Subject: petrol pressure washer for our dealers

We sell garden machines through hardware and farm dealers. Their customers want a cold-water pressure washer for drives, fences and cars, away from any socket. Please design one driven by a petrol engine, on wheels, for 20,000 a year.

It should give at least 160 bar at the pump and 10 L/min, and turn down below 70 bar for paintwork. The user must get a narrow jet, a wide fan or detergent at the gun, without tools or loose parts. The trigger must lock shut and need no more than 70 N at its middle, even after a pause. People let go of it with the engine running. Five minutes of that must do no harm, and the pressure held in the hose must stay below 220 bar.

Use the engine we already buy: 16 kg, 4.8 kW at 3,600 rpm, about 3,500 under load. It has an SAE J609 face: 19.05 mm shaft, 61.5 mm long, 4.76 mm key, 41.28 mm pilot, four 5/16-24 UNF holes on a 92 mm circle. Its foot holes are 260 x 116 mm apart, 132 mm below the shaft. Our stock hose is 7.6 m long, rated 220 bar, with M22 x 1.5 couplings for 14 mm spigots. The tap hose is 3/4-11.5 NH at up to 6 bar, and the detergent hose has a 6.4 mm bore.

One person moves it through garden gates: 60 kg dry at most, 700 mm wide at most, handle top 900 to 1,150 mm high, and no more than 250 N on the handle to tip it. Gun, hose and goggles travel on it. Boxed, it may stand 900 mm high, and the buyer must finish it without tools.

It lives in damp sheds and works ten hours a year for five years. The factory cost, engine included, should stay under 230 euros.

---

**What the engine and the jet settle**

1. *Displacement.* Three 16 mm pistons with a 6 mm stroke sweep 3 x 201 mm² x 6 mm = 3.62 cm³ a turn. At 3,500 rpm and an estimated 87% filling that is 11.0 L/min; the nominal 11.4 would take 90%. At 179 bar it takes 179 x 11.0 / 600 = 3.3 kW of water power, which leaves the 4.8 kW engine room for friction.

2. *Pump on the engine shaft.* A crank pump behind a 2:1 gearbox would need 6.6 cm³ a turn for 10 L/min, or a 10.9 mm stroke, plus gears, crankshaft and three connecting rods. The cost aim rules that out. An inclined cam on the engine shaft drives the pistons directly. Two pistons would need only an 8.2 mm stroke, but their flow drops to nothing twice a turn. With three, the ideal flow never falls below 87% of its peak.

**Keeping the thrust off the crankshaft**

3. *Two thrust bearings.* Each piston pushes back with 17.9 MPa x 201 mm² = 3.6 kN, and two may push at once. The engine's bearings should not carry 7.2 kN. A 70 x 95 x 18 bearing each side of the cam passes it into the cam housing, and six M6 screws close the loop to the piston housing. The balls run at radius 41.25 mm and the pistons stand at 41 mm, so the thrust falls on the ball circle.

4. *Cam.* C45 steel, keyed to the shaft. Its face is tilted 4.2 degrees: 2 x 41 x tan 4.2° = 6 mm of stroke.

5. *Pistons.* Stainless 420, hardened and ground for the seals, with a domed foot that rides directly on the bearing's loose washer. Coil springs return them.

6. *Housings.* Two finned aluminium die castings, half filled with oil for life. At 20,000 a year the tools pay back, and ribs, bosses and cored holes come free. Ribs behind the piston housing's floor carry the thrust of seals and inlet valves, 8.1 kN a cylinder.

**A head that hangs far forward**

7. *Material.* Brass would be the easy choice for water, but the head would weigh 9.6 kg instead of 3.1 kg. It sits about 270 mm ahead of the front mounts, so the extra 6.5 kg would pull each rear mount with some 70 N more. We forge it in 6061-T6; its anodising isn't in the model yet.

8. *Short water columns.* Each stroke first compresses the water between its two valves. About 12 cm³ at 17.9 MPa shrinks by 0.1 cm³, 8% of the 1.2 cm³ stroke. So the risers narrow to 7 mm, and the 150 mm pistons run up to them.

9. *Bolts.* One cylinder lifts the head with 17.9 MPa on a 24 mm seal bore and a 16 mm valve bore: 11.7 kN. Two at once, shared by seven M8 bolts, average 3.3 kN or 91 MPa in the thread. The worst bolt, with preload and tap pressure, has still to be worked out.

**When the trigger is let go**

10. *Unloader.* A plain relief valve would keep the engine loaded. Even at 160 bar and 10 L/min, 2.7 kW would heat a litre of circulating water by 0.6 K a second. Instead, a check ball traps the hose pressure, which pushes a spindle and lifts a bypass ball; the water then circulates at low pressure.

11. *Setting.* The spring (62 N/mm, compressed 7.2 mm when the spindle meets the ball) balances 25.1 mm²: 178 bar. One millimetre is 25 bar, so turned lengths and springs would scatter the pressure. A setting nut with 1.5 mm each way corrects 37 bar at the pump's test. The user's knob backs off 5 mm, to about 55 bar.

12. *Heat.* A bought wax valve drains warm water at 62 °C, and fresh water replaces it.

**Three sprays from one nozzle**

13. *Nozzle.* 11 L/min through a 1.2 mm orifice leaves at 162 m/s, which needs 131 bar. With nozzle, hose and injector losses we expect about 177 bar at the pump. That is only 2 bar under the 179 bar set at the pump's test: if tests show it tripping during spraying, orifice or setting must change. Turning the sleeve closes two spring blades on the jet and makes the fan. Sliding it 9 mm forward opens a way round the orifice; the pressure falls and a 1.8 mm jet at the pump's outlet draws in detergent.

14. *Trigger.* 200 bar on a 5 mm seat plus 13 N of spring is 406 N, 18 mm below the pivot. The hand pulls at the middle of the exposed length, 124 mm below it: 59 N. A latch props the trigger against the grip.

**Through the gate and into the box**

15. *Base.* One 2.5 mm S355 sheet, punched and folded, 432 mm wide, with the wheels outside. It needs no welded frame, which serves the cost aim.

16. *Tipping.* The axle lies 291 mm ahead of the handle bar. With the centre of mass an estimated 126 mm ahead of the axle, 497 N x 126 / 291 = 215 N.

17. *Handle.* A fixed handle, even at the lowest allowed 900 mm, leaves no height for the carton. So it slides 168 mm over two supports and is held by two bolts with wing knobs.

18. *Mounts.* Four 35 x 20 rubber mounts under the engine's feet. Engine and pump weigh 26 kg, with their centre an estimated 33 mm ahead of the front pair, so each rear mount is pulled with 36 N, or 0.04 MPa.

**Making**

- Base: punch, fold, powder coat; holes clear of the bends.
- Handle, supports, bumper: bent tube at 1.5 diameters, pierced on straights, powder coated. Rack: bent wire, welded to the handle before coating.
- Housings, inlet plate: die cast with draft, then machined on joints and bores.
- Head, gun valve body: hot forged; straight drilled galleries closed by plugs.
- Cam: forged, turned, milled, broached.
- Caps, seats, spindle, injector, venturi, couplings: turned from bar, with thread reliefs that hold the O-rings where ports need them.
- Gun shells, trigger, latch, knob, panel, grip, sleeve: injection moulded. Fan blades: stamped 0.6 mm stainless spring strip.
- Bought: engine, wheels, mounts, bearings, seals, six check valves, thermal valve, breather, orifice, hose, goggles, fasteners.

**Assembly**

1. Fit feet, supports, axle, wheels and mounts to the base.
2. Load the piston housing with springs and pistons; the oil seals grip them.
3. Build the head. The setting nut goes on after the gland is tight and before the spring.
4. Press the tight bearing washers on the cam at the bench, so no force passes through the balls.
5. Stand the dry engine with its shaft up. Add key, cam housing, bearings and cam, piston housing, seals, inlet plate, head and inlet.
6. Lay the unit level, fill engine and pump with oil, set 179 bar with the breather's hole plugged, and lower the unit onto its mounts. Fit the breather, bumper and gun hook.
7. Build gun and wand. Pack the handle with its rack beside the machine; the buyer fits it, and hangs up gun, hose and goggles.

**Check against the brief**

- 160 bar, 10 L/min: to be tested; expected 177 bar and 11.0 L/min.
- Below 70 bar: to be tested; about 55 bar expected.
- Jet, fan and detergent without tools: provided; fan width and suction to be tested.
- Trigger 70 N: 59 N worked out; seal friction to be tested. Lock: met, the latch leaves 2 mm, or 0.2 mm at the poppet, which has 0.5 mm of play.
- Five minutes with the gun shut: to be tested.
- Held pressure below 220 bar: to be tested; at most 200 bar expected.
- Engine, pressure hose, tap and detergent hose connections: met, with a 19.05 mm bore and 92 mm circle, M22 x 1.5 with 14 mm sockets, a 3/4-11.5 NH nut and an 8 mm barb. Tightness at 6 bar: to be tested.
- Mass 60 kg: met, 50.7 kg. Width 700 mm: met, about 606 mm over the wheels. Handle top 900 to 1,150 mm: met, 1,012 mm.
- Tipping 250 N: to be tested; 215 N expected.
- Box 900 mm: met, 774 mm to the fuel cap with the handle off. No tools for the buyer: met, two wing knobs and hand-turned couplings.
- Gun, hose and goggles carried: met, on the hook and the rack, whose ends rise 74 mm.
- Damp storage: coated, plated or corrosion-resistant outside, provided the standard screws are ordered plated; to be tested.
- Fifty hours: to be tested, and the weakest point. The front bearing's loose washer bends under the pistons; its basic L10 is estimated at 55 h at full pressure. At that life nearly one pump in ten fails within fifty hours, so a stiffer washer or larger bearing must be worked out before release, as must the fatigue of head and housings. This is no pump for trade use.
- 230 euros: not costed; a priced parts list, engine included, is needed first. Direct drive, die castings and the folded base serve it.

Other trade-offs: the pump's oil has no drain or sight glass, the base's front corners are not welded, and the bumper must come off before the lowest head bolt.

design.py (build123d, millimetres) builds the pieces and their assembly, and ends with product, the parts list, where each made piece names the folder of its shop programs. Part 1 of 4:

FILE: design.py
"""Petrol-driven high pressure washer: 179 bar, 11.4 L/min, three-piston axial pump on a two-wheeled cart."""

import math
from collections import namedtuple
from functools import cache

from build123d import *


X, Y, Z = Vector(1, 0, 0), Vector(0, 1, 0), Vector(0, 0, 1)
UP = (Align.CENTER, Align.CENTER, Align.MIN)
DOWN = (Align.CENTER, Align.CENTER, Align.MAX)
SIDES = (1, -1)
# A hole's steps, widest first: (diameter, depth) drilled, (diameter, depth, "H7") reamed, (diameter, depth, pitch) tapped, ((d, d), depth) a lead-in.
Bore = namedtuple("Bore", "mouth way steps")
# A turned piece's lengths from z = 0: (diameter, end) plain, (diameter, end, pitch) threaded, (across flats, end, "hex"), ((d, d), end) a cone.
# Its knurl, on which a moulding is pressed, is (diameter, start) and runs to the end.
Turned = namedtuple("Turned", "lengths bores knurl", defaults=[(), ()])
DRAFT, STOCK, WALL, TIGHT = 2, 0.6, 2.5, 0.08  # degrees; on die-cast faces that are machined; of mouldings; of a moulding on its seat, before that is knurled

# Base
BASE_W, BASE_L, DECK, SHEET = 432, 525, 248, 2.5
SIDE_LOW, FRONT_LOW = 47, 18
REAR_LIP_W, REAR_LIP_LOW = 340, 208
TAB_W, TAB_L, TAB_R = 60, 70, 20
NOTCH_W, NOTCH_L, NOTCH_H, NOTCH_R = 44, 12, 58, 8  # where the bumper passes into the base
PORT_D, PORT_PITCH, PORT_Z = 50, 106, 81
SQUARE, SQUARE_M6, CLEAR_M8 = 9, 6.8, 9  # the squares hold the necks of DIN 603 carriage bolts
FOOT_D, FOOT_X, FOOT_Y, FOOT_POCKET, FOOT_WEB = 68, 191, 34, 28, 8
WHEEL_D, WHEEL_W, WHEEL_X, WHEEL_Y, HUB_IN, HUB_OUT = 254, 76, 264, 445, 47, 22
AXLE_D, AXLE_HOLE = 15.875, 16.2  # 5/8 inch
AXLE_L = 2 * (WHEEL_X + HUB_OUT + 7)
MOUNT_D, MOUNT_H, MOUNT_PLATE, DECK_STUD, ENGINE_STUD = 35, 20, 2, 20, 45
MOUNTS = [(x, y) for x in (-130, 130) for y in (300, 416)]

# Tubes. The handle's frame has z along the legs from the supports' corner, and y to the rear.
TUBE_D, TUBE_WALL, TUBE_R = 38, 1.5, 57  # bends of 1.5 diameters
SUPPORT_D, SUPPORT_WALL, SUPPORT_R = 34, 2, 51
INNER_X = BASE_W / 2 - SHEET
LEG_X, BUMPER_X = INNER_X - SUPPORT_D / 2, INNER_X - TUBE_D / 2
LEAN, CORNER_Y, CORNER_Z = 12, 573, 228
SUPPORT_Y, SUPPORT_TOP, SUPPORT_BOLTS = 420, 430, (440, 495)
HANDLE_LOW, HANDLE_BOLT, HANDLE_TOP = 262, 306, 782  # the legs slide over the supports, and wing knobs hold them
BUMPER_Y, BUMPER_Z, BUMPER_SLOPE, BUMPER_LEG, BUMPER_BOLTS = -62, 300, 50, 262, (160, 241)
CRUSH_D, CRUSH_WALL, CRUSH_HOLE, CRUSH_SHORT = 15, 1.2, 15.5, 0.2  # sleeves keep the frame bolts from flattening the tubes
PANEL_LOW, PANEL_H, PANEL_FRONT, PANEL_DEEP, PANEL_SCREWS = 501, 129, 9, 15, (-45, 45)  # screwed from behind
PANEL_W = 2 * LEG_X - TUBE_D
PILOT = 3.3  # for 4.2 tapping screws
RACK_D, RACK_X, RACK_AT, RACK_TIP, RACK_R = 5, 268, 607, 74, 7.5
HANGER_D, HANGER_X, HANGER_AT, HANGER_R = 4, 163, 658, 7
HOOK_D, HOOK_X, HOOK_IN, HOOK_TIP, HOOK_R, HOOK_THREAD = 8, 282, 162, 84, 12, 66
CAP_L, CAP_WALL = 30, 1.2
HOSE_D, HOSE_X, COIL_R = 11, 224.5, 155
HANDLE = Location((0, CORNER_Y, CORNER_Z), (-LEAN, 0, 0))
BUMPER = Location((0, BUMPER_Y, BUMPER_Z), (-90 - BUMPER_SLOPE, 0, 0))
SIDE_BOLTS = [*[tuple((BUMPER * Pos(0, 0, s)).position)[1:] for s in BUMPER_BOLTS], *[(y, CORNER_Z) for y in SUPPORT_BOLTS]]
RACK = (HANDLE * Pos(0, (TUBE_D + RACK_D) / 2, RACK_AT)).position
HOOK = Vector(0, *SIDE_BOLTS[0])
HANDLE_PATH = [(-LEG_X, 0, HANDLE_LOW), (-LEG_X, 0, HANDLE_TOP), (LEG_X, 0, HANDLE_TOP), (LEG_X, 0, HANDLE_LOW)]
HANDLE_HOLES = [(s * LEG_X, z, d, one) for s in SIDES for z, d, one in [(HANDLE_BOLT, SQUARE_M6, False), *[(PANEL_LOW + PANEL_H / 2 + k, PILOT, True) for k in PANEL_SCREWS]]]
SUPPORT_PATH = [(0, SUPPORT_Y - CORNER_Y, 0), (0, 0, 0), tuple(Z.rotate(Axis.X, -LEAN) * SUPPORT_TOP)]
SUPPORT_HOLES = [*[(Y * (y - CORNER_Y), CRUSH_HOLE) for y in SUPPORT_BOLTS], (Z.rotate(Axis.X, -LEAN) * HANDLE_BOLT, SQUARE_M6)]
BUMPER_PATH = [(-BUMPER_X, 0, BUMPER_LEG), (-BUMPER_X, 0, 0), (BUMPER_X, 0, 0), (BUMPER_X, 0, BUMPER_LEG)]
RACK_PATH = [(-RACK_X, 0, RACK_TIP), (-RACK_X, 0, 0), (RACK_X, 0, 0), (RACK_X, 0, RACK_TIP)]
HANGER_RISE = (HANDLE * Pos(0, 0, HANGER_AT)).position - RACK
HANGER_H = HANGER_RISE.length - (RACK_D + HANGER_D) / 2
HANGER_PATH = [(s * x, 0, z) for s in (-1, 1) for x, z in [(PANEL_W / 2, 0), (HANGER_X, 0), (HANGER_X, -HANGER_H)][::-s]]
HOOK_PATH = [(-HOOK_IN, 0, 0), (-HOOK_X, 0, 0), (-HOOK_X, 0, HOOK_TIP)]

# Engine, about its shaft at the flange. SAE J609 face: 3/4 inch shaft, 3/16 inch key, 1-5/8 inch pilot, four 5/16-24 UNF screws on a 92 circle.
SHAFT_X, FLANGE_Y, SHAFT_H, FEET_H = -10, 235, 132, 32
SHAFT_D, SHAFT_L, KEY, KEY_FROM, KEY_L, FLANGE_PCD = 19.05, 61.5, 4.76, 14, 30, 92
PILOT_D, PILOT_H, UNF_D, UNF_PITCH, UNF_L = 41.28, 2.5, 7.94, 1.058, 19.05
CYLINDER_SLOPE, CYLINDER_Y, TANK_LOW, GUARD_LOW = 32, 150, 227, 208
ENGINE = Pos(SHAFT_X, FLANGE_Y, DECK + MOUNT_H + SHAFT_H)
ENGINE_SCREWS = [(sx * FLANGE_PCD / 8**0.5, sy * FLANGE_PCD / 8**0.5) for sx in SIDES for sy in SIDES]

# Pump. Its frame has z forward from the engine's flange, and y up. The housings are half filled with oil for life
PUMP = ENGINE * Rot(90, 0, 0)
BAR, TRAPPED_BAR = 179, 200  # at work; in hose and gun once the unloader has tripped
JOINT, HOUSING_L, PLATE_T = 73, 80, 22
HEAD_AT = JOINT + HOUSING_L + PLATE_T
PISTON_D, PISTON_L, PISTON_R, STROKE, DOME_R, CLIP_AT = 16, 150, 41, 6, 30, 6
PISTON_ANGLES = (30, 150, 270)
PISTONS = [(PISTON_R * math.cos(math.radians(a)), PISTON_R * math.sin(math.radians(a))) for a in PISTON_ANGLES]
TILT = math.degrees(math.atan(STROKE / 2 / PISTON_R))
BEARING_BORE, BEARING_D, BEARING_H, BEARING_BALL = 70, 95, 18, 8.7  # a 51114 each side of the cam: its balls run on the circle of the pistons
BEARING_TIGHT, BEARING_FLOAT = 0.02, 0.5  # k6 on the cam; the engine's bearings guide the shaft, so the thrust bearing's seat washer floats and its balls centre it
SEAT_Z, CAM_LOW, CAM_FACE, CAM_RIM, CAM_TOP, CAM_D = 12, 14, 36, 40, 51, 88  # the cam reaches into the loose washer of each bearing, and holds it while the pump is closed
CAM_BACK, KEYWAY_W, KEYWAY_TO = SEAT_Z + BEARING_H, KEY + 0.02, 12.2
SWASH = Location((0, 0, CAM_FACE), (TILT, 0, 0))
PISTON_TIPS = [CAM_FACE + (BEARING_H + DOME_R) / math.cos(math.radians(TILT)) - DOME_R + y * math.tan(math.radians(TILT)) + 0.01 for x, y in PISTONS]
HEX_R, FLANGE_T, CASE_R, CASE_WALL, CASE_FLOOR, CASE_SCREW_R, CASE_THREAD = 108, 6, 66, 4, 6, 97, 16
FIN_PITCH, FIN_T, FIN_REACH = 11.5, 4.4, 90
CASE_SCREWS = [(CASE_SCREW_R * math.cos(math.radians(a)), CASE_SCREW_R * math.sin(math.radians(a))) for a in range(0, 360, 60)]
GUIDE_FROM, CORED, BREATHER_Z, BREATHER_Y = 35, 54, 43, 73
RIB_T, VALVE_RIB_H = 6, 18  # behind the piston housing's floor
SPRING_SEAT = CLIP_AT + 4.1
PISTON_FITTED = [JOINT + GUIDE_FROM - tip - SPRING_SEAT for tip in PISTON_TIPS]
TOP_HEAD_BOLTS, SIDE_HEAD_BOLTS, LOW_HEAD_BOLTS = [[(s * x, y) for s in SIDES] for x, y in ((30, 74), (68, -12), (39, -70))]
HEAD_BOLTS = [*TOP_HEAD_BOLTS, *SIDE_HEAD_BOLTS, *LOW_HEAD_BOLTS, (14, -80)]
EAR = (63, -58)
SEAL_D, SEAL_H, SEAL_ROOM, SPACER_D, SPACER_L = 24, 5, 5.5, 26, 6  # 16 x 24 x 5 U-cups
SEAL_DEEP = SEAL_ROOM + SPACER_L / 2
WEEP_W, WEEP_DEEP, WEEP_L, WEEP_ANGLES = 4, 2, 36, (-10, 190, 270)  # what passes a seal drips out between housing and plate
CORD, GROOVE_W, GROOVE_DEEP = 2.5, 3.3, 1.9  # O-rings in faces
ENGINE_RING, CASE_RING, PLATE_RING = 48, 136, 116
SPIGOT_D = PILOT_D - 0.08
PLATE_R, CHAMBER_R, PLATE_FLOOR, INLET_X, INLET_Y = 64, 56, 4, -84, -40
VALVE_D, VALVE_H, VALVE_SEAT, VALVE_LIFT = 16, 20, 7, 2.5
VALVE_XS, INLET_VALVE_Y, OUTLET_VALVE_Y = (43, -43, 7), -14, 100
HEAD_TOP, HEAD_LEFT, HEAD_RIGHT, BLOCK_LOW, HEAD_STOCK = 132, -62, 88, 85, 1.5
BODY_FRONT, BLOCK_FRONT, BOLT_SEAT, RISER_Z = 47, 56, 62, 36
RISER_D, RISER_MOUTH, RISER_STEP_Y = 7, 8, 55  # narrow, because each stroke must compress all the water between a cylinder's two valves
BARREL_Y, BARREL_Z, GALLERY_Y, SOAP_FLOOR = 106, 14, 111, 115.5
SENSE_Y, SENSE_Z, SENSE_XS = 121, 9, (-47, 39)
BYPASS_X, BYPASS_Y, BYPASS_Z, BARB_X = -18, 44, 18, 64
SEAT_X, CHECK_X, INJECTOR_X, VENTURI_X, STACK_MOUTH = -12, -4, 32, 61, 72.5
CHECK_D, INJECTOR_D, VENTURI_D = 13, 14, 15  # stepped, so that each ring clears the cross holes on its way in
STACK = [(VENTURI_D, STACK_MOUTH, VENTURI_X), (INJECTOR_D, VENTURI_X, INJECTOR_X), (CHECK_D, INJECTOR_X, SEAT_X)]
SPINDLE_X, SPINDLE_OUT, SPINDLE_TRAVEL, SPINDLE_D, SPINDLE_PISTON = -50, 94, 2.5, 8, 11
FREE_PLAY = 0.5  # before the spindle meets its ball, and the trigger its poppet
PIN_D, PIN_AT, SLOT_W, SLOT_DEEP = 2.5, SPINDLE_OUT - 4.3, 3, 6  # a pin in the gland's slot keeps the spindle from turning with the knob
BALL_D, SOAP_BALL, SEAT_HOLE, SOAP_HOLE, STACK_ROOM = 7, 5.5, 5, 4, 20
BALL_OFF = math.sqrt(BALL_D**2 - SEAT_HOLE**2) / 2
KNOB_D, KNOB_L, KNOB_DEEP, KNOB_FLOOR, KNOB_HUB, GLAND_L = 36, 60, 31, 3, 16, 30
NUT_PILOT, NUT_FLANGE, NUT_END, KNOB_OUT = 12, 15, 22, 5  # the knob stands on a shoulder at the rated pressure, and screws out to a lock nut
SET_NUT_H, SET_RANGE = 8, 1.5  # the spring stands on a nut on the gland, which sets the highest pressure at the pump's test
TAG_L, TAG_W, TAG_T, TAG_HOLE, TAG_END, TAG_UP = 135, 62, 0.4, 13.8, 22, 23
TAG_SLIT = 0.8
TAG_SLITS = [[(X * r).rotate(Axis.Z, a) for r in (9, 19)] for a in range(0, 360, 45)]


def lead(d, start, side=0.5):
    """The 30 degree lead-in by which a seal enters a bore of d."""
    return (d + 2 * side, d), start + side / math.tan(math.radians(30))


def port(d, depth):
    """The steps of a port with a 1.5 pitch thread, sealed by a 2 mm O-ring in the plug's thread relief."""
    return lead(d + 1, 0, 0.4), (d + 1, 3), (d, depth, 1.5), (d - 1.5, depth + 3)


def land(bore, start, end):
    """The lengths of a spigot that ends at end, with a groove from start for the 2 mm O-ring that seals it in a bore."""
    return (bore - 0.05, start), (bore - 3.2, start + 2.7), (bore - 0.05, end)


def plugged(depth, d=7):
    """The steps of a gallery that a DIN 906 M8x1 plug closes."""
    return (8, 9.5, 1), (7, 11.5), (d, depth)


SEAL_BORE = (SPACER_D, SPACER_L / 2), lead(SEAL_D, SPACER_L / 2), (SEAL_D, SEAL_DEEP, "H7")
OUTLET_SEAT = HEAD_TOP - OUTLET_VALVE_Y - VALVE_SEAT
CAM_HOUSING_BORES = [
    Bore((0, 0, JOINT - SEAT_Z - 4), Z, [(BEARING_D + BEARING_FLOAT, 4)]),
    *[Bore((x, y, 0), Z, [(6, CASE_THREAD, 1)]) for x, y in CASE_SCREWS]]
PISTON_HOUSING_BORES = [
    *[Bore((x, y, HOUSING_L), -Z, [*SEAL_BORE, (PISTON_D, HOUSING_L - GUIDE_FROM, "H7")]) for x, y in PISTONS],
    *[Bore((x, y, HOUSING_L), -Z, [(8, 18, 1.25), (6.75, 22)]) for x, y in HEAD_BOLTS],
    Bore((*EAR, HOUSING_L), -Z, [(6, 16, 1), (5, 19)]),
    Bore((0, BREATHER_Y + 12, BREATHER_Z), -Y, [(19, 12), (14, 25, 1.5)])]
PLATE_BORES = [
    *[Bore((x, y, 0), Z, [*SEAL_BORE, (PISTON_D + 0.5, PLATE_T)]) for x, y in PISTONS],
    *[Bore((x, y, PLATE_T), -Z, SEAL_BORE[:1]) for x, y in PISTONS],
    Bore((INLET_X, INLET_Y, PLATE_T / 2), X, port(16, 14))]
HEAD_BOLT_BORES = [Bore((x, y, BOLT_SEAT), -Z, [(CLEAR_M8, BOLT_SEAT + HEAD_STOCK)]) for x, y in HEAD_BOLTS]
HEAD_BORES = [
    *[Bore((x, y, 0), Z, [*SEAL_BORE, (PISTON_D + 0.5, RISER_Z + 4)]) for x, y in PISTONS],
    *[Bore((x, INLET_VALVE_Y, 0), Z, [lead(VALVE_D, 0), (VALVE_D, VALVE_H, "H7"), (9, RISER_Z + 4)]) for x in VALVE_XS],
    Bore((BYPASS_X, BYPASS_Y, 0), Z, [(9, BYPASS_Z + 5)]),
    *[Bore((x, HEAD_TOP, RISER_Z), -Y, [*port(20, 14)[:-1], (18.5, OUTLET_SEAT), lead(VALVE_D, OUTLET_SEAT), (VALVE_D, HEAD_TOP - OUTLET_VALVE_Y, "H7")]) for x in VALVE_XS],
    *[Bore((x, HEAD_TOP, SENSE_Z), -Y, plugged(HEAD_TOP - BARREL_Y, 3)) for x in SENSE_XS],
    Bore((BYPASS_X, HEAD_TOP, BYPASS_Z), -Y, plugged(12)),
    Bore((BARB_X, HEAD_TOP, BARREL_Z), -Y, [lead(10.8, 0, 0.3), (10.8, 2), (10, 9, 1), (9, 12), (6.5, HEAD_TOP - SOAP_FLOOR), (3, 22)]),
    Bore((HEAD_LEFT, BARREL_Y, BARREL_Z), X, [*port(16, 14), lead(SPINDLE_PISTON, 17), (SPINDLE_PISTON, 28 + SPINDLE_TRAVEL, "H7"), (7, SEAT_X - HEAD_LEFT + 1)]),  # unloader
    Bore((HEAD_LEFT, GALLERY_Y, RISER_Z), X, plugged(12)),
    Bore((HEAD_LEFT, SENSE_Y, SENSE_Z), X, plugged(12)),
    Bore((HEAD_LEFT + 4, BYPASS_Y, BYPASS_Z), X, [(14, 13, 1.5), (12.5, 16), (7, BYPASS_X - HEAD_LEFT - 4)]),  # thermal relief
    Bore((HEAD_RIGHT, BARREL_Y, BARREL_Z), -X, [(18, 13, 1.5), (16.5, HEAD_RIGHT - STACK_MOUTH),  # outlet stack
                                                *[step for d, start, end in STACK for step in (lead(d, HEAD_RIGHT - start, 0.4), (d, HEAD_RIGHT - end, "H7"))]])]
HEAD_GALLERIES = [
    Bore((VALVE_XS[2], GALLERY_Y, BOLT_SEAT), -Z, plugged(BOLT_SEAT - BARREL_Z)),  # from the valve gallery to the unloader
    *[Bore((x, OUTLET_VALVE_Y, RISER_Z), -Y, [(RISER_MOUTH, OUTLET_VALVE_Y - RISER_STEP_Y)]) for x in VALVE_XS],  # the risers are drilled in two steps
    *[Bore((x, RISER_STEP_Y, RISER_Z), -Y, [(RISER_D, RISER_STEP_Y - y)]) for x, y in zip(VALVE_XS, (INLET_VALVE_Y, INLET_VALVE_Y, 3 - PISTON_R))],
    Bore((BYPASS_X, HEAD_TOP - 12, BYPASS_Z), -Y, [(7, HEAD_TOP - 12 - BYPASS_Y)]),
    Bore((HEAD_LEFT + 12, GALLERY_Y, RISER_Z), X, [(7, VALVE_XS[0] - HEAD_LEFT - 12)]),
    Bore((HEAD_LEFT + 12, SENSE_Y, SENSE_Z), X, [(7, SENSE_XS[1] - HEAD_LEFT - 12)])]

CAM = Turned([(BEARING_BORE + BEARING_TIGHT, CAM_BACK - CAM_LOW), (CAM_D, CAM_RIM - CAM_LOW), (BEARING_BORE + 4, CAM_TOP - CAM_LOW)], [Bore((0, 0, CAM_TOP - CAM_LOW), -Z, [(SHAFT_D, CAM_TOP - CAM_LOW, "H7")])])
PISTON = Turned([(PISTON_D - 0.04, CLIP_AT), (15.2, CLIP_AT + 1.1), (PISTON_D - 0.04, PISTON_L - 2), ((PISTON_D - 0.04, 14.5), PISTON_L)])  # groove for DIN 471 16
SPACER = Turned([(SPACER_D - 0.15, 1.7), (SEAL_D - 1, 4.2), (SPACER_D - 0.15, SPACER_L - 0.1)],  # its groove and cross hole drain the piston
                [Bore((0, 0, 0), Z, [(PISTON_D + 0.2, SPACER_L - 0.1)]), Bore((SPACER_D / 2, 0, (SPACER_L - 0.1) / 2), -X, [(2, SPACER_D)])])
VALVE_CAP = Turned([(20, 9, 1.5), (17.8, 12), (27, 16), (18, 19)], [Bore((0, 0, 19), -Z, [(8, 10)])])
CAP_SOCKET, CAP_SOCKET_DEEP = 8, 7
GLAND = Turned([(16, 9, 1.5), (13.8, 12), (24, 20, "hex"), (13.8, 22.5), (16, GLAND_L - SET_RANGE, 1.5), ((16, 14), GLAND_L - SET_RANGE + 1), (14, 50)],
               [Bore((0, 0, 0), Z, [(SPINDLE_D + 1, SLOT_DEEP + 1), lead(SPINDLE_D, SLOT_DEEP + 1, 0.4), (SPINDLE_D, 50, "H7")])])
SPINDLE_NOSE = CHECK_X + BALL_OFF - BALL_D / 2 - SPINDLE_X - FREE_PLAY
SPINDLE = Turned([(6, 21.5, 1), (4.5, 24), (SPINDLE_D - 0.05, 78), (SPINDLE_D - 2.4, 80), (SPINDLE_D - 0.05, SPINDLE_OUT), (SPINDLE_PISTON - 0.05, 103), (SPINDLE_PISTON - 2.4, 105), (SPINDLE_PISTON - 0.05, 110),
                  (5, 127), (3, SPINDLE_OUT + SPINDLE_NOSE)], [Bore((SPINDLE_D / 2, 0, PIN_AT), -X, [(PIN_D + 0.1, SPINDLE_D)])])
KNOB_NUT = Turned([(15, NUT_PILOT), (26, NUT_FLANGE), (KNOB_HUB, NUT_END)], [Bore((0, 0, 0), Z, [(SPINDLE_D, NUT_PILOT, "H7"), (6, NUT_END, 1)])], (KNOB_HUB, NUT_FLANGE + 1))
SEAT_NOSE = 1.15  # its ring seals on the floor of the bore
BYPASS_SEAT = Turned([(9, SEAT_NOSE), (CHECK_D - 0.05, CHECK_X - SEAT_X)], [Bore((0, 0, CHECK_X - SEAT_X), -Z, [(SEAT_HOLE, CHECK_X - SEAT_X, "H7")])])
CHECK_SEAT = Turned([(11, 22), *land(CHECK_D, 28, INJECTOR_X - CHECK_X)],
                    [Bore((0, 0, 0), Z, [(8.5, STACK_ROOM)]), Bore((0, 0, INJECTOR_X - CHECK_X), -Z, [(SEAT_HOLE, 17, "H7")]), Bore((7, 0, 11), -X, [(5, 14)])])
JET, MIXER = 1.8, 2.5  # the injector's jet draws detergent into the venturi against as much as 18 bar in the hose
INJECTOR = Turned([(12, 12), *land(INJECTOR_D, 22, VENTURI_X - INJECTOR_X)],
                  [Bore((0, 0, 0), Z, [(9, STACK_ROOM), (4, 26)]), Bore((0, 0, VENTURI_X - INJECTOR_X), -Z, [(JET, 4)]), Bore((7, 0, 7), -X, [(3, 14)])])
# Outlet, gun and wand: M22 x 1.5 with a 14 mm spigot.
SOCKET = lead(14, 0), (14, 13, "H7")

VENTURI = Turned([(11, 5.5), *land(VENTURI_D, 7, 16.5), (18, 24, 1.5), (15.8, HEAD_RIGHT - VENTURI_X), (24, 32, "hex"), (19.8, 35), (22, 46, 1.5)],
                 [Bore((0, 0, 0), Z, [(6, 4.5), (MIXER, 18)]), Bore((0, 0, 46), -Z, [*SOCKET, (6, 22), (4, 29)]), Bore((7, 0, BARB_X - VENTURI_X), -X, [(2, 14)])])
BARB = Turned([(10, 5.5, 1), (8.4, 7.5), (14, 13, "hex"), (6.5, 24), (8, 25), ((8, 6), 30)], [Bore((0, 0, 0), Z, [(SOAP_HOLE, 30)])])
INLET_STEM = Turned([(16, 9, 1.5), (13.8, 12), (20, 66), (24, 69)], [Bore((0, 0, 69), -Z, [(10, 69)])])
STEM_SOCKET, STEM_SOCKET_DEEP = 10, 12
INLET_NUT = Turned([(26, 2), ((26, 32), 8), (32, 20)], [Bore((0, 0, 20), -Z, [(27, 12.5, 2.209), (24.8, 17), (20.3, 20)])], (32, 9))  # 3/4-11.5 NH garden hose thread

# Springs: wire, outside diameter, active coils, free length, fitted length
Coil = namedtuple("Coil", "wire outer coils free fitted")
PISTON_SPRINGS = [Coil(3.5, 26, 5, 52, round(length, 2)) for length in PISTON_FITTED]  # short enough for the case screws to bite before they press
UNLOADER_SPRING = Coil(4, 24, 4.5, 46.7, 40)  # the knob sets 56 to 179 bar
BALL_SPRING = Coil(0.6, 6.5, 8, 20, round(STACK_ROOM - BALL_OFF - math.sqrt(BALL_D**2 - 5.3**2) / 2, 2))
SOAP_Y = HEAD_TOP - 7.5 - math.sqrt(SOAP_BALL**2 - SOAP_HOLE**2) / 2
SOAP_SPRING = Coil(0.3, 4, 8, 5.9, round(SOAP_Y - math.sqrt(SOAP_BALL**2 - 3.4**2) / 2 - SOAP_FLOOR, 2))  # opens at 0.13 bar
GUN_SPRING = Coil(0.9, 7.5, 6, 17, 13)

# Gun. Its frame has x rearward along the barrel from the rack's wire, y up
GUN_CREST = (86, 42, 90)
GUN_BODY = [(2.6, 17, 12), GUN_CREST, (164, 14, 30), (168, -35, 20), (158, -70, 60), (158, -258, 18), (116, -258, 12), (116, -66, 14), (28, -66, 14), (2.6, -34, 12)]
GUN_GUARD = [(29, -52, 7), (29, -262, 42), (135, -255, 7), (135, -236, 7), (48, -238, 24), (48, -52, 7)]
GUN_HALF, GUARD_HALF, BARREL_R, NOSE_R, NOSE_X = 20, 11, 19, 16.2, -397
GUN_SCREWS = [(56, 18), (155, -10), (146, -120), (146, -228), (42, -40)]
PIPE_D, PIPE_WALL, WAND_D, WAND_WALL, BRAZE_GAP = 12, 2, 19, 2, 0.1
GUN_VALVE_FRONT, GUN_VALVE_REAR, GUN_VALVE_TOP, GUN_VALVE_LOW, GUN_VALVE_HALF = 95, 145, 18, -55, 11
POPPET_Y, GUIDE_END, RISER_X, POPPET_SEAT, FEED_X, FEED_LOW = -34, 108, 112, 117, 128, -271
GUN_VALVE_OUTLINE = [(GUN_VALVE_FRONT, GUN_VALVE_TOP, 6), (GUN_VALVE_FRONT, GUN_VALVE_LOW, 6), (GUN_VALVE_REAR, GUN_VALVE_LOW, 6), (GUN_VALVE_REAR, -22, 6), (122, -22, 6), (122, GUN_VALVE_TOP, 6)]
GUN_VALVE_BORES = [
    Bore((GUN_VALVE_REAR, POPPET_Y, 0), -X, [(12, 12.5, 1.5), (10.5, GUN_VALVE_REAR - POPPET_SEAT), (SEAT_HOLE, GUN_VALVE_REAR - GUIDE_END, "H7")]),
    Bore((GUN_VALVE_FRONT, POPPET_Y, 0), X, [(4, GUIDE_END - GUN_VALVE_FRONT + 1, "H7")]),
    Bore((GUN_VALVE_FRONT, 0, 0), X, [(PIPE_D + BRAZE_GAP, 10), (6, 19)]),
    Bore((RISER_X, GUN_VALVE_TOP, 0), -Y, plugged(GUN_VALVE_TOP - POPPET_Y, 4.5)),
    Bore((FEED_X, GUN_VALVE_LOW, 0), Y, [(PIPE_D + BRAZE_GAP, 10), (6, POPPET_Y - GUN_VALVE_LOW)])]
GUIDE_LEAD = Bore(Vector(GUIDE_END, POPPET_Y, 0), -X, [((4.8, 4), 0.4), (4, 1)])  # countersunk for the poppet's ring
TRIGGER_BACK, TRIGGER_DEEP, TRIGGER_W, TRIGGER_TOP, TRIGGER_LOW, TRIGGER_SWING = 88, 18, 16, -9, -215, 8
PIVOT, LATCH_PIVOT, LATCH_L, LATCH_W, LATCH_HUB, LATCH_BOSS = (81, -16), (77.7, -207.4), 36.3, 8.5, 9, 10.1
TONGUE_W, TONGUE_L, TONGUE_GAP, DETENT = 5.4, 18, 1.3, 0.9  # a tongue of the trigger snaps into the latch's hub, folded and set; 5 to 12 N on its tab move it
TONGUE_ROOT, TONGUE_END = LATCH_PIVOT[1] + TONGUE_L, LATCH_PIVOT[1] - 2
POPPET = Turned([(3.96, 12), (2.4, 13.4), (3.96, 18), (2.2, 28.5), ((3.96, 7.4), 30.2), (7.4, 34), (5.2, 38)])
COUPLING_X, BARREL_END, WAND_FROM, WAND_TO, STEM_SHOULDER, NOZZLE_TRAVEL = -438, -422, -462, -921, -937, 9
SPIGOT = Turned([(16, 24), (19.8, 28), *land(14, 32, 39)], [Bore((0, 0, 0), Z, [(PIPE_D + BRAZE_GAP, 12), (6, 39)])])
NUT_D, TAPER = 32, 1 / 50  # of the seats on which the grip and the nozzle sleeve are pressed
COUPLING_NUT = Turned([((NUT_D, NUT_D + 21.5 * TAPER), 0.5), ((NUT_D + 21.5 * TAPER, NUT_D), 22)], [Bore((0, 0, 22), -Z, [(22, 14, 1.5), (20.5, 18), (16.2, 22)])], (NUT_D, 3))
GRIP_D, GRIP_L = 41, 64
GUN_NIPPLE, WAND_NIPPLE = [Turned([(22, 12, 1.5), (19.8, 15), (24, 27, "hex"), (d + 4, 36)], [Bore((0, 0, 0), Z, [*SOCKET, (7, 26)]), Bore((0, 0, 36), -Z, [(d + BRAZE_GAP, 12)])]) for d in (PIPE_D, WAND_D)]
# Nozzle. The core slides on the stem for detergent
STEM_D, STEM_BODY, STEM_END, ORIFICE, ORIFICE_L = 24, 30, 68, 1.2, 9.5
NOZZLE_STEM = Turned([(STEM_D, STEM_BODY), *land(14, 48, 52), (11, 62.5), *land(14, 64, STEM_END)],
                     [Bore((0, 0, 0), Z, [(WAND_D + BRAZE_GAP, 14), (5, 56.5)]), Bore((0, 0, STEM_END), -Z, [(4, 7, 0.7), (3.3, ORIFICE_L), (2.5, 12)]), Bore((7, 0, 54.5), -X, [(3, 14)])])
COLLAR_L, STOP_AT, STOP_W, STOP_FLOOR = 8, 4, 4.2, 4.5  # each collar has a stop screw; the core's runs in a slot of the stem
STOP_SLOT = STEM_BODY + STOP_AT, STEM_BODY + STOP_AT + NOZZLE_TRAVEL - (STOP_W - 4) / 2
CORE_D, CORE_NECK, CORE_L, BLADE_SEAT, FAN_PITCH = 20, 17, 45, 43, 2.5
RING_AT, RING_COLLAR, RING_SEAT, RING_EDGE, RING_L = COLLAR_L + FAN_PITCH, 30, 24, 47, 49.5
NOZZLE_CORE = Turned([(STEM_D, COLLAR_L), (CORE_NECK, RING_AT + STOP_AT + 2), (CORE_D, 33), (CORE_D, CORE_L, FAN_PITCH)],
                     [Bore((0, 0, 0), Z, [(15.2, 6.5), lead(14, 6.5), (14, 39, "H7"), (4.5, CORE_L)]), Bore((0, 0, CORE_L), -Z, [(12.7, CORE_L - BLADE_SEAT)]),
                      Bore((STEM_D / 2, 0, STOP_AT), -X, [(4, 6, 0.7)])])
CORE_RECESS = [(14, 21.5), (16, 22.5), (16, 29.5), (14, 32.5)]  # lets water round the orifice when the core is forward; the front ring returns up an 18 degree ramp
FAN_RING = Turned([(RING_COLLAR, COLLAR_L), ((RING_SEAT, RING_SEAT - (RING_L - COLLAR_L) * TAPER), RING_L)],
                  [Bore((0, 0, 0), Z, [(CORE_D + 0.2, 26), (CORE_D, 39, FAN_PITCH), (CORE_D - FAN_PITCH, RING_EDGE - 0.87), lead(12, RING_EDGE - 0.87), (12, RING_L)]),
                   Bore((RING_COLLAR / 2, 0, STOP_AT), -X, [(4, 6, 0.7)])], (RING_SEAT - 38 * TAPER, 27))
BLADE_T, BLADE_W, BLADE_L, BLADE_R, BLADE_ROOT, BLADE_SLOPE, BLADE_GAP, BLADE_HOLE = 0.6, 9, 30, 2.4, 8, 17, 4.3, 5  # the orifice unscrews through the open blades
BLADE_EARS = (6, 11)  # centre the blades in the core's counterbore
BLADE_KNEE = BLADE_T / 2 + (BLADE_ROOT - (BLADE_GAP + BLADE_T) / 2) / math.tan(math.radians(BLADE_SLOPE))
BLADE_PATH = [(s * x, z) for s in (-1, 1) for x, z in [(BLADE_ROOT, BLADE_T / 2), ((BLADE_GAP + BLADE_T) / 2, BLADE_KNEE), ((BLADE_GAP + BLADE_T) / 2, BLADE_L)][::s]]
SLEEVE_STEPS = [(34.5, -COLLAR_L), (37, 0), (39.5, 7), (42, 14), (44.5, 21), (47, 28)]
SLEEVE_L, SLEEVE_BORE, GUARD_D, GUARD_RIM = 58, RING_SEAT - TIGHT, 68, 47
GUN_REST_X = (-261, -240)  # where the gun crosses the hook and the rack
GUN_LIFTS = ((STEM_D + HOOK_D) / 2, BARREL_R + RACK_D / 2)
GUN_SLOPE = math.atan2((RACK - HOOK).Z, (RACK - HOOK).Y) + math.asin((GUN_LIFTS[1] - GUN_LIFTS[0]) / (RACK - HOOK).length)
GUN_UP = Vector(0, -math.sin(GUN_SLOPE), math.cos(GUN_SLOPE))
GUN_FRONT, GUN_REAR = [rest + X * x + GUN_UP * lift for rest, x, lift in zip((HOOK, RACK), GUN_REST_X, GUN_LIFTS)]
GUN = Plane(GUN_REAR, GUN_REAR - GUN_FRONT, (GUN_REAR - GUN_FRONT).cross(GUN_UP)).location


def facing(point, way):
    return Plane(point, z_dir=way).location


def spun(points):
    """(diameter, z) points, revolved about z."""
    with BuildPart() as body:
        with BuildSketch(Plane.XZ):
            Polygon(*[(d / 2, z) for d, z in dict.fromkeys(points)], align=None)
        revolve(axis=Axis.Z)
    return body.part


def holes(bores, pointed=False):
    """The room that each hole takes, with a flat floor or the drill's point."""
    rooms = []
    for mouth, way, steps in bores:
        starts = [0, *[step[1] for step in steps]]
        walls = [point for (d, end, *_), start in zip(steps, starts) for point in zip(d if isinstance(d, tuple) else (d, d), (start, end))]
        rooms.append(facing(mouth, way) * spun([(0, 0), *walls, (0, starts[-1] + 0.3 * steps[-1][0] * pointed)]))
    return rooms


def contour(piece):
    """A turned piece's outside as (diameter, z) points, its ends chamfered; a hexagon counts over its corners."""
    points, start = [], 0
    for d, end, *kind in piece.lengths:
        first, last = d if isinstance(d, tuple) else [d / math.cos(math.pi / 6) if kind == ["hex"] else d] * 2
        points += [(first, start), (last, end)]
        start = end
    for k, way in ((0, 1), (-1, -1)):
        d, _, *kind = piece.lengths[k]
        if not isinstance(d, tuple):
            size, z = 0.7 * kind[0] if kind else 0.3, points[k][1]
            ends = [(d - 2 * size, z), (d, z + way * size)][::way]
            points = ends + points[1:] if way > 0 else points[:-1] + ends
    return list(dict.fromkeys(points))


def turned(piece):
    with BuildPart() as body:
        add(spun([(0, 0), *contour(piece), (0, piece.lengths[-1][1])]))
        for flats in [length[0] for length in piece.lengths if "hex" in length]:
            with BuildSketch():
                RegularPolygon(flats / 2, 6, major_radius=False)
            extrude(amount=piece.lengths[-1][1], mode=Mode.INTERSECT)
        for room in holes(piece.bores):
            add(room, mode=Mode.SUBTRACT)
    return body.part


def rounded(outline):
    """A face from (x, y) or (x, y, corner radius) points."""
    area = sum(a[0] * b[1] - b[0] * a[1] for a, b in zip(outline, [*outline[1:], outline[0]]))
    with BuildSketch() as face:
        Polygon(*[p[:2] for p in outline[:: 1 if area > 0 else -1]], align=None)
        for x, y, r in [p for p in outline if len(p) > 2]:
            fillet(face.vertices().sort_by_distance((x, y, 0))[0], r)
    return face.sketch


def box_outline(x0, y0, x1, y1, r):
    return [(x0, y0, r), (x1, y0, r), (x1, y1, r), (x0, y1, r)]


def pillow(outline, height, edge=0, inset=0, draft=DRAFT):
    """An outline raised from z = 0 with draft and a rounded top edge; with inset, the room inside such a shell."""
    with BuildPart() as body:
        with BuildSketch():
            add(rounded(outline))
            if inset:
                offset(amount=-inset)
        extrude(amount=height - inset, dir=Z, taper=draft)
        if edge:
            fillet(body.faces().sort_by(Axis.Z)[-1].edges(), edge - inset)
    return body.part


def post(x, y, d, start, end, draft=DRAFT):
    """A boss or a core pin along z, of diameter d at its start and slimmer at its end."""
    return Solid.make_cone(d / 2, d / 2 - abs(end - start) * math.tan(math.radians(draft)), abs(end - start), Plane((x, y, start), z_dir=Z * (end - start)))


def rib(a, b, thick, start, end, draft=1):
    """A drafted rib from a to b, thick at its start along z."""
    a, b = Vector(*a), Vector(*b)
    with BuildPart() as body:
        with BuildSketch(Plane((a + b) / 2 + Z * start, b - a, Z * (end - start))):
            Rectangle((b - a).length, thick)
        extrude(amount=abs(end - start), taper=draft)
    return body.part


def bent(path, radius, d, wall=0):
    with BuildPart() as tube:
        with BuildLine() as line:
            FilletPolyline(*path, radius=radius)
        with BuildSketch(Plane(path[0], z_dir=Vector(path[1]) - Vector(path[0]))):
            Circle(d / 2)
            if wall:
                Circle(d / 2 - wall, mode=Mode.SUBTRACT)
        sweep(path=line.wire())
    return tube.part


def ring(outside, inside, height):
    with BuildPart() as body:
        with BuildSketch():
            Circle(outside / 2)
            Circle(inside / 2, mode=Mode.SUBTRACT)
        extrude(amount=height)
    return body.part


def hexagon(flats, height):
    with BuildPart() as body:
        with BuildSketch():
            RegularPolygon(flats / 2, 6, major_radius=False)
        extrude(amount=height)
    return body.part


def groove(bore):
    """The groove in a face for an O-ring of that bore."""
    return ring(bore + CORD + GROOVE_W, bore + CORD - GROOVE_W, GROOVE_DEEP)


def front_wall():
    half, fold = BASE_W / 2, 2 * SHEET
    with BuildPart() as front:
        with BuildSketch(Plane.YZ):
            add(rounded([(NOTCH_L, DECK), (0, DECK, fold), (0, FRONT_LOW, fold), (TAB_L, FRONT_LOW), (TAB_L, FRONT_LOW + SHEET), (SHEET, FRONT_LOW + SHEET, SHEET), (SHEET, DECK - SHEET, SHEET), (NOTCH_L, DECK - SHEET)]))
        extrude(amount=half, both=True)
        with Locations((half, 0, DECK), (-half, 0, DECK)):
            Box(2 * NOTCH_W, 2 * TAB_L, 2 * NOTCH_H, mode=Mode.SUBTRACT)
        fillet([front.edges().filter_by(Axis.Y).sort_by_distance((s * (half - NOTCH_W), 0, DECK - NOTCH_H))[0] for s in SIDES], NOTCH_R)
        with Locations((0, 0, FRONT_LOW)):  # leaves a tab for each foot
            Box(BASE_W - 2 * TAB_W, 4 * TAB_L, 2 * fold + 2, mode=Mode.SUBTRACT)
        fillet(front.edges().filter_by(Axis.Z).group_by(Axis.Y)[-1], TAB_R)
    return front.part


def make_base():
    half, fold = BASE_W / 2, 2 * SHEET
    with BuildPart() as base:
        with BuildSketch(Plane.XZ.offset(-BASE_L + fold)):  # deck and side walls
            add(rounded([(-half, SIDE_LOW), (-half, DECK, fold), (half, DECK, fold), (half, SIDE_LOW), (INNER_X, SIDE_LOW), (INNER_X, DECK - SHEET, SHEET), (-INNER_X, DECK - SHEET, SHEET), (-INNER_X, SIDE_LOW)]))
        extrude(amount=BASE_L - fold - SHEET - 0.5)
        with Locations((0, 0, DECK)):
            Box(BASE_W, 2 * NOTCH_L, fold + 1, align=DOWN, mode=Mode.SUBTRACT)
        add(front_wall())
        with BuildSketch(Plane.YZ):  # rear lip
            add(rounded([(BASE_L - 2 * fold, DECK), (BASE_L + SHEET, DECK, fold), (BASE_L + SHEET, REAR_LIP_LOW), (BASE_L, REAR_LIP_LOW), (BASE_L, DECK - SHEET, SHEET), (BASE_L - 2 * fold, DECK - SHEET)]))
        extrude(amount=REAR_LIP_W / 2, both=True)
        with BuildSketch(Plane.XZ):
            with Locations(*[(k * PORT_PITCH, PORT_Z) for k in (-1, 0, 1)]):
                Circle(PORT_D / 2)
        extrude(amount=-SHEET, mode=Mode.SUBTRACT)
        with BuildSketch(Plane.YZ):
            with Locations(*SIDE_BOLTS):
                Rectangle(SQUARE, SQUARE)
            with Locations((WHEEL_Y, WHEEL_D / 2)):
                Circle(AXLE_HOLE / 2)
        extrude(amount=half, both=True, mode=Mode.SUBTRACT)
        with Locations(*[(x, y, DECK) for x, y in MOUNTS], *[(s * FOOT_X, FOOT_Y, FRONT_LOW) for s in SIDES]):
            Cylinder(CLEAR_M8 / 2, 2 * fold, mode=Mode.SUBTRACT)
    return base.part


def make_foot():
    with BuildPart() as foot:
        Cylinder(FOOT_D / 2, FRONT_LOW, align=UP)
        fillet(foot.faces().sort_by(Axis.Z)[0].edges(), 3)
        Cylinder(FOOT_POCKET / 2, FRONT_LOW - FOOT_WEB, align=UP, mode=Mode.SUBTRACT)
        Cylinder(4.25, FRONT_LOW, align=UP, mode=Mode.SUBTRACT)
    return foot.part


def make_axle():
    with BuildPart() as axle:
        Cylinder(AXLE_D / 2, AXLE_L, rotation=(0, 90, 0))
        chamfer(axle.edges().filter_by(GeomType.CIRCLE), 0.5)
    return axle.part


def make_bumper():
    with BuildPart() as bumper:
        add(bent(BUMPER_PATH, TUBE_R, TUBE_D, TUBE_WALL))
        with Locations(*[(0, 0, s) for s in BUMPER_BOLTS]):
            Cylinder(CRUSH_HOLE / 2, BASE_W, rotation=(0, 90, 0), mode=Mode.SUBTRACT)
    return bumper.part


def make_support():
    with BuildPart() as support:
        add(bent(SUPPORT_PATH, SUPPORT_R, SUPPORT_D, SUPPORT_WALL))
        for point, d in SUPPORT_HOLES:
            with Locations(point):
                Cylinder(d / 2, 2 * SUPPORT_D, rotation=(0, 90, 0), mode=Mode.SUBTRACT)
        with Locations(Rot(-LEAN, 0, 0) * Pos(0, 0, HANDLE_BOLT)):
            Box(2 * SUPPORT_D, SQUARE_M6, SQUARE_M6, mode=Mode.SUBTRACT)
    return support.part


def make_crush_sleeve(tube):
    return ring(CRUSH_D, CRUSH_D - 2 * CRUSH_WALL, tube - CRUSH_SHORT)


def make_handle():
    with BuildPart() as handle:
        add(bent(HANDLE_PATH, TUBE_R, TUBE_D, TUBE_WALL))
        for x, z, d, inner_only in HANDLE_HOLES:
            with Locations((x - inner_only * math.copysign(TUBE_D * 0.6, x), 0, z)):
                Cylinder(d / 2, TUBE_D * 1.2, rotation=(0, 90, 0), mode=Mode.SUBTRACT)
        with Locations((0, 0, HANDLE_BOLT)):
            Box(BASE_W + TUBE_D, SQUARE_M6, SQUARE_M6, mode=Mode.SUBTRACT)
    return handle.part


PANEL_OUTLINE = box_outline(-PANEL_W / 2 - 0.1, -PANEL_H / 2, PANEL_W / 2 + 0.1, PANEL_H / 2, 5)
PANEL_BORES = [Bore((s * (PANEL_W / 2 + 1), y, PANEL_DEEP - PANEL_FRONT), X * -s, [(4.5, 5)]) for s in SIDES for y in PANEL_SCREWS]


def panel_moulding():
    with BuildPart() as panel:
        add(pillow(PANEL_OUTLINE, PANEL_DEEP, 3.5, draft=1))
        add(pillow(PANEL_OUTLINE, PANEL_DEEP, 3.5, WALL, draft=1), mode=Mode.SUBTRACT)
    return panel.part


def make_panel():
    with BuildPart() as panel:
        add(panel_moulding())
        add(holes(PANEL_BORES), mode=Mode.SUBTRACT)
    return panel.part


def make_rack():
    return bent(RACK_PATH, RACK_R, RACK_D)


def make_hanger():
    return bent(HANGER_PATH, HANGER_R, HANGER_D)


def make_hook():
    return bent(HOOK_PATH, HOOK_R, HOOK_D)


def make_tip_cap(wire):
    """A soft cap, its origin on the wire's tip."""
    with BuildPart() as cap:
        with Locations((0, 0, 2.5)):
            Cylinder(wire / 2 + CAP_WALL, CAP_L, align=DOWN)
        fillet(cap.faces().sort_by(Axis.Z)[-1].edges(), 2.5)
        Cylinder(wire / 2 - 0.1, CAP_L, align=DOWN, mode=Mode.SUBTRACT)
    return cap.part

def finned_cup(length, fin_length, fin_slope, columns=()):
    """The outside of both housings: a hexagonal flange on z = 0, and a cup with sloping fins that give way to columns."""
    slope = length * math.tan(math.radians(DRAFT))
    corners = [(HEX_R * math.cos(math.radians(a)), HEX_R * math.sin(math.radians(a)), 10) for a in range(0, 360, 60)]
    lines = [[Vector((k - 2.5) * FIN_PITCH, r).rotate(Axis.Z, a) for r in (50, HEX_R)] for a in range(0, 360, 60) for k in range(6)]
    lines = [line for line in lines if all(Edge.make_line(*line).distance_to(column) > 14 for column in columns)]
    with BuildPart() as cup:
        add([rib(a, b, FIN_T, FLANGE_T - 1, fin_length) for a, b in lines])
        with BuildSketch(Plane.XY.offset(FLANGE_T - 1)):
            RegularPolygon(FIN_REACH, 6, major_radius=False)
        extrude(amount=fin_length, taper=fin_slope, mode=Mode.INTERSECT)
        with Locations((0, 0, -STOCK)):
            add(pillow(corners, FLANGE_T + STOCK))
        Cone(CASE_R + CASE_WALL, CASE_R + CASE_WALL - slope, length + STOCK, align=UP)
    return cup.part


def cup_room(length):
    with BuildPart() as room:
        add(post(0, 0, 2 * CASE_R, -STOCK, length - CASE_FLOOR))
        fillet(room.faces().sort_by(Axis.Z)[-1].edges(), 3)
    return room.part


def shaft_core():
    return post(0, 0, 31, JOINT - CASE_FLOOR - 1, JOINT + PILOT_H, 3)


def seat_cores():
    """Thin the bearing seat from the engine's side, between the screws."""
    with BuildPart() as cores:
        with BuildSketch(Plane.XY.offset(JOINT + STOCK)):
            with PolarLocations(0, 4):
                SlotArc(Edge.make_circle(43, start_angle=-25, end_angle=25), 9)
        extrude(amount=-CASE_FLOOR - 2 * STOCK, taper=4)
    return cores.part


@cache
def cam_housing_casting():
    """z = 0 is the joint with the piston housing; the engine lies at z = JOINT."""
    seat, floor, lip = JOINT - SEAT_Z, JOINT - CASE_FLOOR, BEARING_D
    with BuildPart() as housing:
        add(finned_cup(JOINT, JOINT - 8, 5))
        add([post(x, y, 14, FLANGE_T - 1, CASE_THREAD) for x, y in CASE_SCREWS])
        add(cup_room(JOINT), mode=Mode.SUBTRACT)
        add(spun([(BEARING_BORE - 1, JOINT), (lip + 9, JOINT), (lip + 7.5, seat - 4), (lip - 1, seat - 4), (lip - 1.5, seat - STOCK), (BEARING_BORE + 0.5, seat - STOCK)]))  # bearing seat
        add([post(x, y, 16.5, seat - 5, floor, 3) for x, y in ENGINE_SCREWS], mode=Mode.SUBTRACT)  # the screws' heads lie under the bearing
        add(seat_cores(), mode=Mode.SUBTRACT)
        add(post(0, 0, SPIGOT_D + 3 * STOCK, JOINT, JOINT + PILOT_H, 3))
        add(shaft_core(), mode=Mode.SUBTRACT)
        add([post(x, y, CLEAR_M8, JOINT + STOCK, floor) for x, y in ENGINE_SCREWS], mode=Mode.SUBTRACT)
        add([post(x, y, 4.6, CASE_THREAD, -STOCK, 1.5) for x, y in CASE_SCREWS], mode=Mode.SUBTRACT)
    return housing.part


def faced(length):
    """What is left between the two machined faces."""
    return Solid.make_cylinder(2 * HEX_R, length)


def make_cam_housing():
    with BuildPart() as housing:
        add(cam_housing_casting())
        add(faced(JOINT) + Solid.make_cylinder(SPIGOT_D / 2, JOINT + PILOT_H + 1), mode=Mode.INTERSECT)
        add(holes(CAM_HOUSING_BORES), mode=Mode.SUBTRACT)
        add([groove(CASE_RING), Pos(0, 0, JOINT - GROOVE_DEEP) * groove(ENGINE_RING)], mode=Mode.SUBTRACT)
    return housing.part


@cache
def piston_housing_casting():
    top, floor, columns = HOUSING_L + STOCK, HOUSING_L - CASE_FLOOR, [*HEAD_BOLTS, EAR]
    buttresses = [(1.13 * x, 1.13 * y) for x, y in SIDE_HEAD_BOLTS]
    with BuildPart() as housing:
        add(finned_cup(HOUSING_L, HOUSING_L - 3, 14, columns))
        for x, y in columns:
            add(post(x, y, 19, FLANGE_T - 1, top, 1) + rib((x * 0.7, y * 0.7), (x, y), 5 if (x, y) == EAR else 11, FLANGE_T - 1, top))
        add([post(x, y, 19, FLANGE_T - 1, CORED + 4, 1) for x, y in buttresses])
        add(rib((0, 60), (0, BREATHER_Y + 1), 22, FLANGE_T - 1, BREATHER_Z + 13))  # pad for the breather
        add(cup_room(HOUSING_L), mode=Mode.SUBTRACT)
        add([post(x, y, 31, floor + 1, GUIDE_FROM) for x, y in PISTONS])  # piston guides
        add([rib((x * -0.04, y * -0.04), (x * 0.7, y * 0.7), RIB_T, floor + 1, GUIDE_FROM) for x, y in PISTONS])  # meet in the centre, and tie the guides together
        add([rib((x, y), (x * 1.6, y * 1.6), 4, floor + 1, floor - 22) for x, y in PISTONS])  # carry the thrust of the seals to the wall
        add(rib((1 - CASE_R, INLET_VALVE_Y), (CASE_R - 1, INLET_VALVE_Y), RIB_T, floor + 1, floor - VALVE_RIB_H))  # carries the thrust of the inlet valves
        add([post(x, y, 17, floor + 1, floor - 20) for x, y in SIDE_HEAD_BOLTS])
        add([post(x, y, 15, top, GUIDE_FROM, 1) for x, y in PISTONS], mode=Mode.SUBTRACT)
        add([post(x, y, SEAL_D - 1, top, HOUSING_L - SEAL_DEEP + STOCK) for x, y in PISTONS], mode=Mode.SUBTRACT)
        add([Pos(x, y) * Rot(0, 0, a) * rib((0, 0), (WEEP_L, 0), WEEP_W, top, HOUSING_L - WEEP_DEEP, 10) for (x, y), a in zip(PISTONS, WEEP_ANGLES)], mode=Mode.SUBTRACT)
        add([*[post(x, y, 6.2, top, HOUSING_L - 23) for x, y in HEAD_BOLTS], post(*EAR, 4.6, top, HOUSING_L - 14)], mode=Mode.SUBTRACT)
        add([post(x, y, 13, -STOCK, CORED + 4 * ((x, y) == EAR), 1.5) for x, y in columns + buttresses if (x, y) not in SIDE_HEAD_BOLTS], mode=Mode.SUBTRACT)  # the columns are cored
        add([post(x, y, 7, FLANGE_T, -STOCK) for x, y in CASE_SCREWS], mode=Mode.SUBTRACT)
    return housing.part


def make_piston_housing():
    with BuildPart() as housing:
        add(piston_housing_casting())
        add(faced(HOUSING_L), mode=Mode.INTERSECT)
        add(holes(PISTON_HOUSING_BORES), mode=Mode.SUBTRACT)
    return housing.part


def plate_chamber():
    """The supply chamber, round the piston bosses and the pairs of posts that hold the inlet valves."""
    top = PLATE_T + STOCK
    with BuildPart() as chamber:
        add(post(0, 0, 2 * CHAMBER_R, top, PLATE_FLOOR, 3))
        for x, y in PISTONS:
            add([post(x, y, 33, PLATE_FLOOR - 1, top + 1, 3), rib((x * 1.2, y * 1.2), (x * 1.5, y * 1.5), 22, PLATE_FLOOR - 1, top + 1, 3)], mode=Mode.SUBTRACT)
        add([rib((x + s * 3.3, INLET_VALVE_Y), (x + s * 15, INLET_VALVE_Y), 9, PLATE_FLOOR - 1, top + 1, DRAFT) for x in VALVE_XS for s in SIDES], mode=Mode.SUBTRACT)
        add([post(x, y, 15.5, top, PLATE_T / 2) for x, y in PISTONS])
        add([rib((x, y), (x / 2, y / 2), 4, top, PLATE_T - 6, 3) for x, y in PISTONS])  # lead leakage back to the supply
    return chamber.part


def inlet_core():
    return facing((INLET_X - 1.5, INLET_Y, PLATE_T / 2), X) * spun([(0, -30), (13.5, -30), (13.5, 0), (10.5, 56), (0, 56)])


@cache
def plate_casting():
    top = PLATE_T + STOCK
    with BuildPart() as plate:
        add(post(0, 0, 2 * PLATE_R, top, -STOCK))
        for x, y in [*HEAD_BOLTS, EAR]:
            add([post(x, y, 18, top, -STOCK), rib((x * 0.7, y * 0.7), (x, y), 6, top, -STOCK, DRAFT)])
        add(rib((INLET_X - 1.5, INLET_Y), (-40, INLET_Y), 24, top, -STOCK, DRAFT))
        add([plate_chamber(), inlet_core()], mode=Mode.SUBTRACT)
        add([post(x, y, SEAL_D - 1, -STOCK, SEAL_DEEP - STOCK) for x, y in PISTONS], mode=Mode.SUBTRACT)
        add([post(x, y, 15.5, -STOCK, PLATE_T / 2) for x, y in PISTONS], mode=Mode.SUBTRACT)
        add([Rot(0, 0, a) * rib((58.2, -7.5), (58.2, 7.5), 4.6, -STOCK, 16, DRAFT) for a in PISTON_ANGLES], mode=Mode.SUBTRACT)  # cored behind the bosses
        add([post(x, y, 5, -STOCK, 17) for x, y in [(-53.5, -29), *[(s * 56, INLET_VALVE_Y) for s in SIDES]]], mode=Mode.SUBTRACT)  # beside the inlet and behind the outer posts
        add([post(x, y, 7.8 if (x, y) == EAR else 9.8, -STOCK, top, 1.5) for x, y in [*HEAD_BOLTS, EAR]], mode=Mode.SUBTRACT)
    return plate.part


def make_inlet_plate():
    with BuildPart() as plate:
        add(plate_casting())
        with Locations((INLET_X, 0, 0)):
            Box(2 * HEX_R, 2 * HEX_R, PLATE_T, align=(Align.MIN, Align.CENTER, Align.MIN), mode=Mode.INTERSECT)
        for room in [*holes(PLATE_BORES), Pos(0, 0, PLATE_T - GROOVE_DEEP) * groove(PLATE_RING)]:
            add(room, mode=Mode.SUBTRACT)
    return plate.part
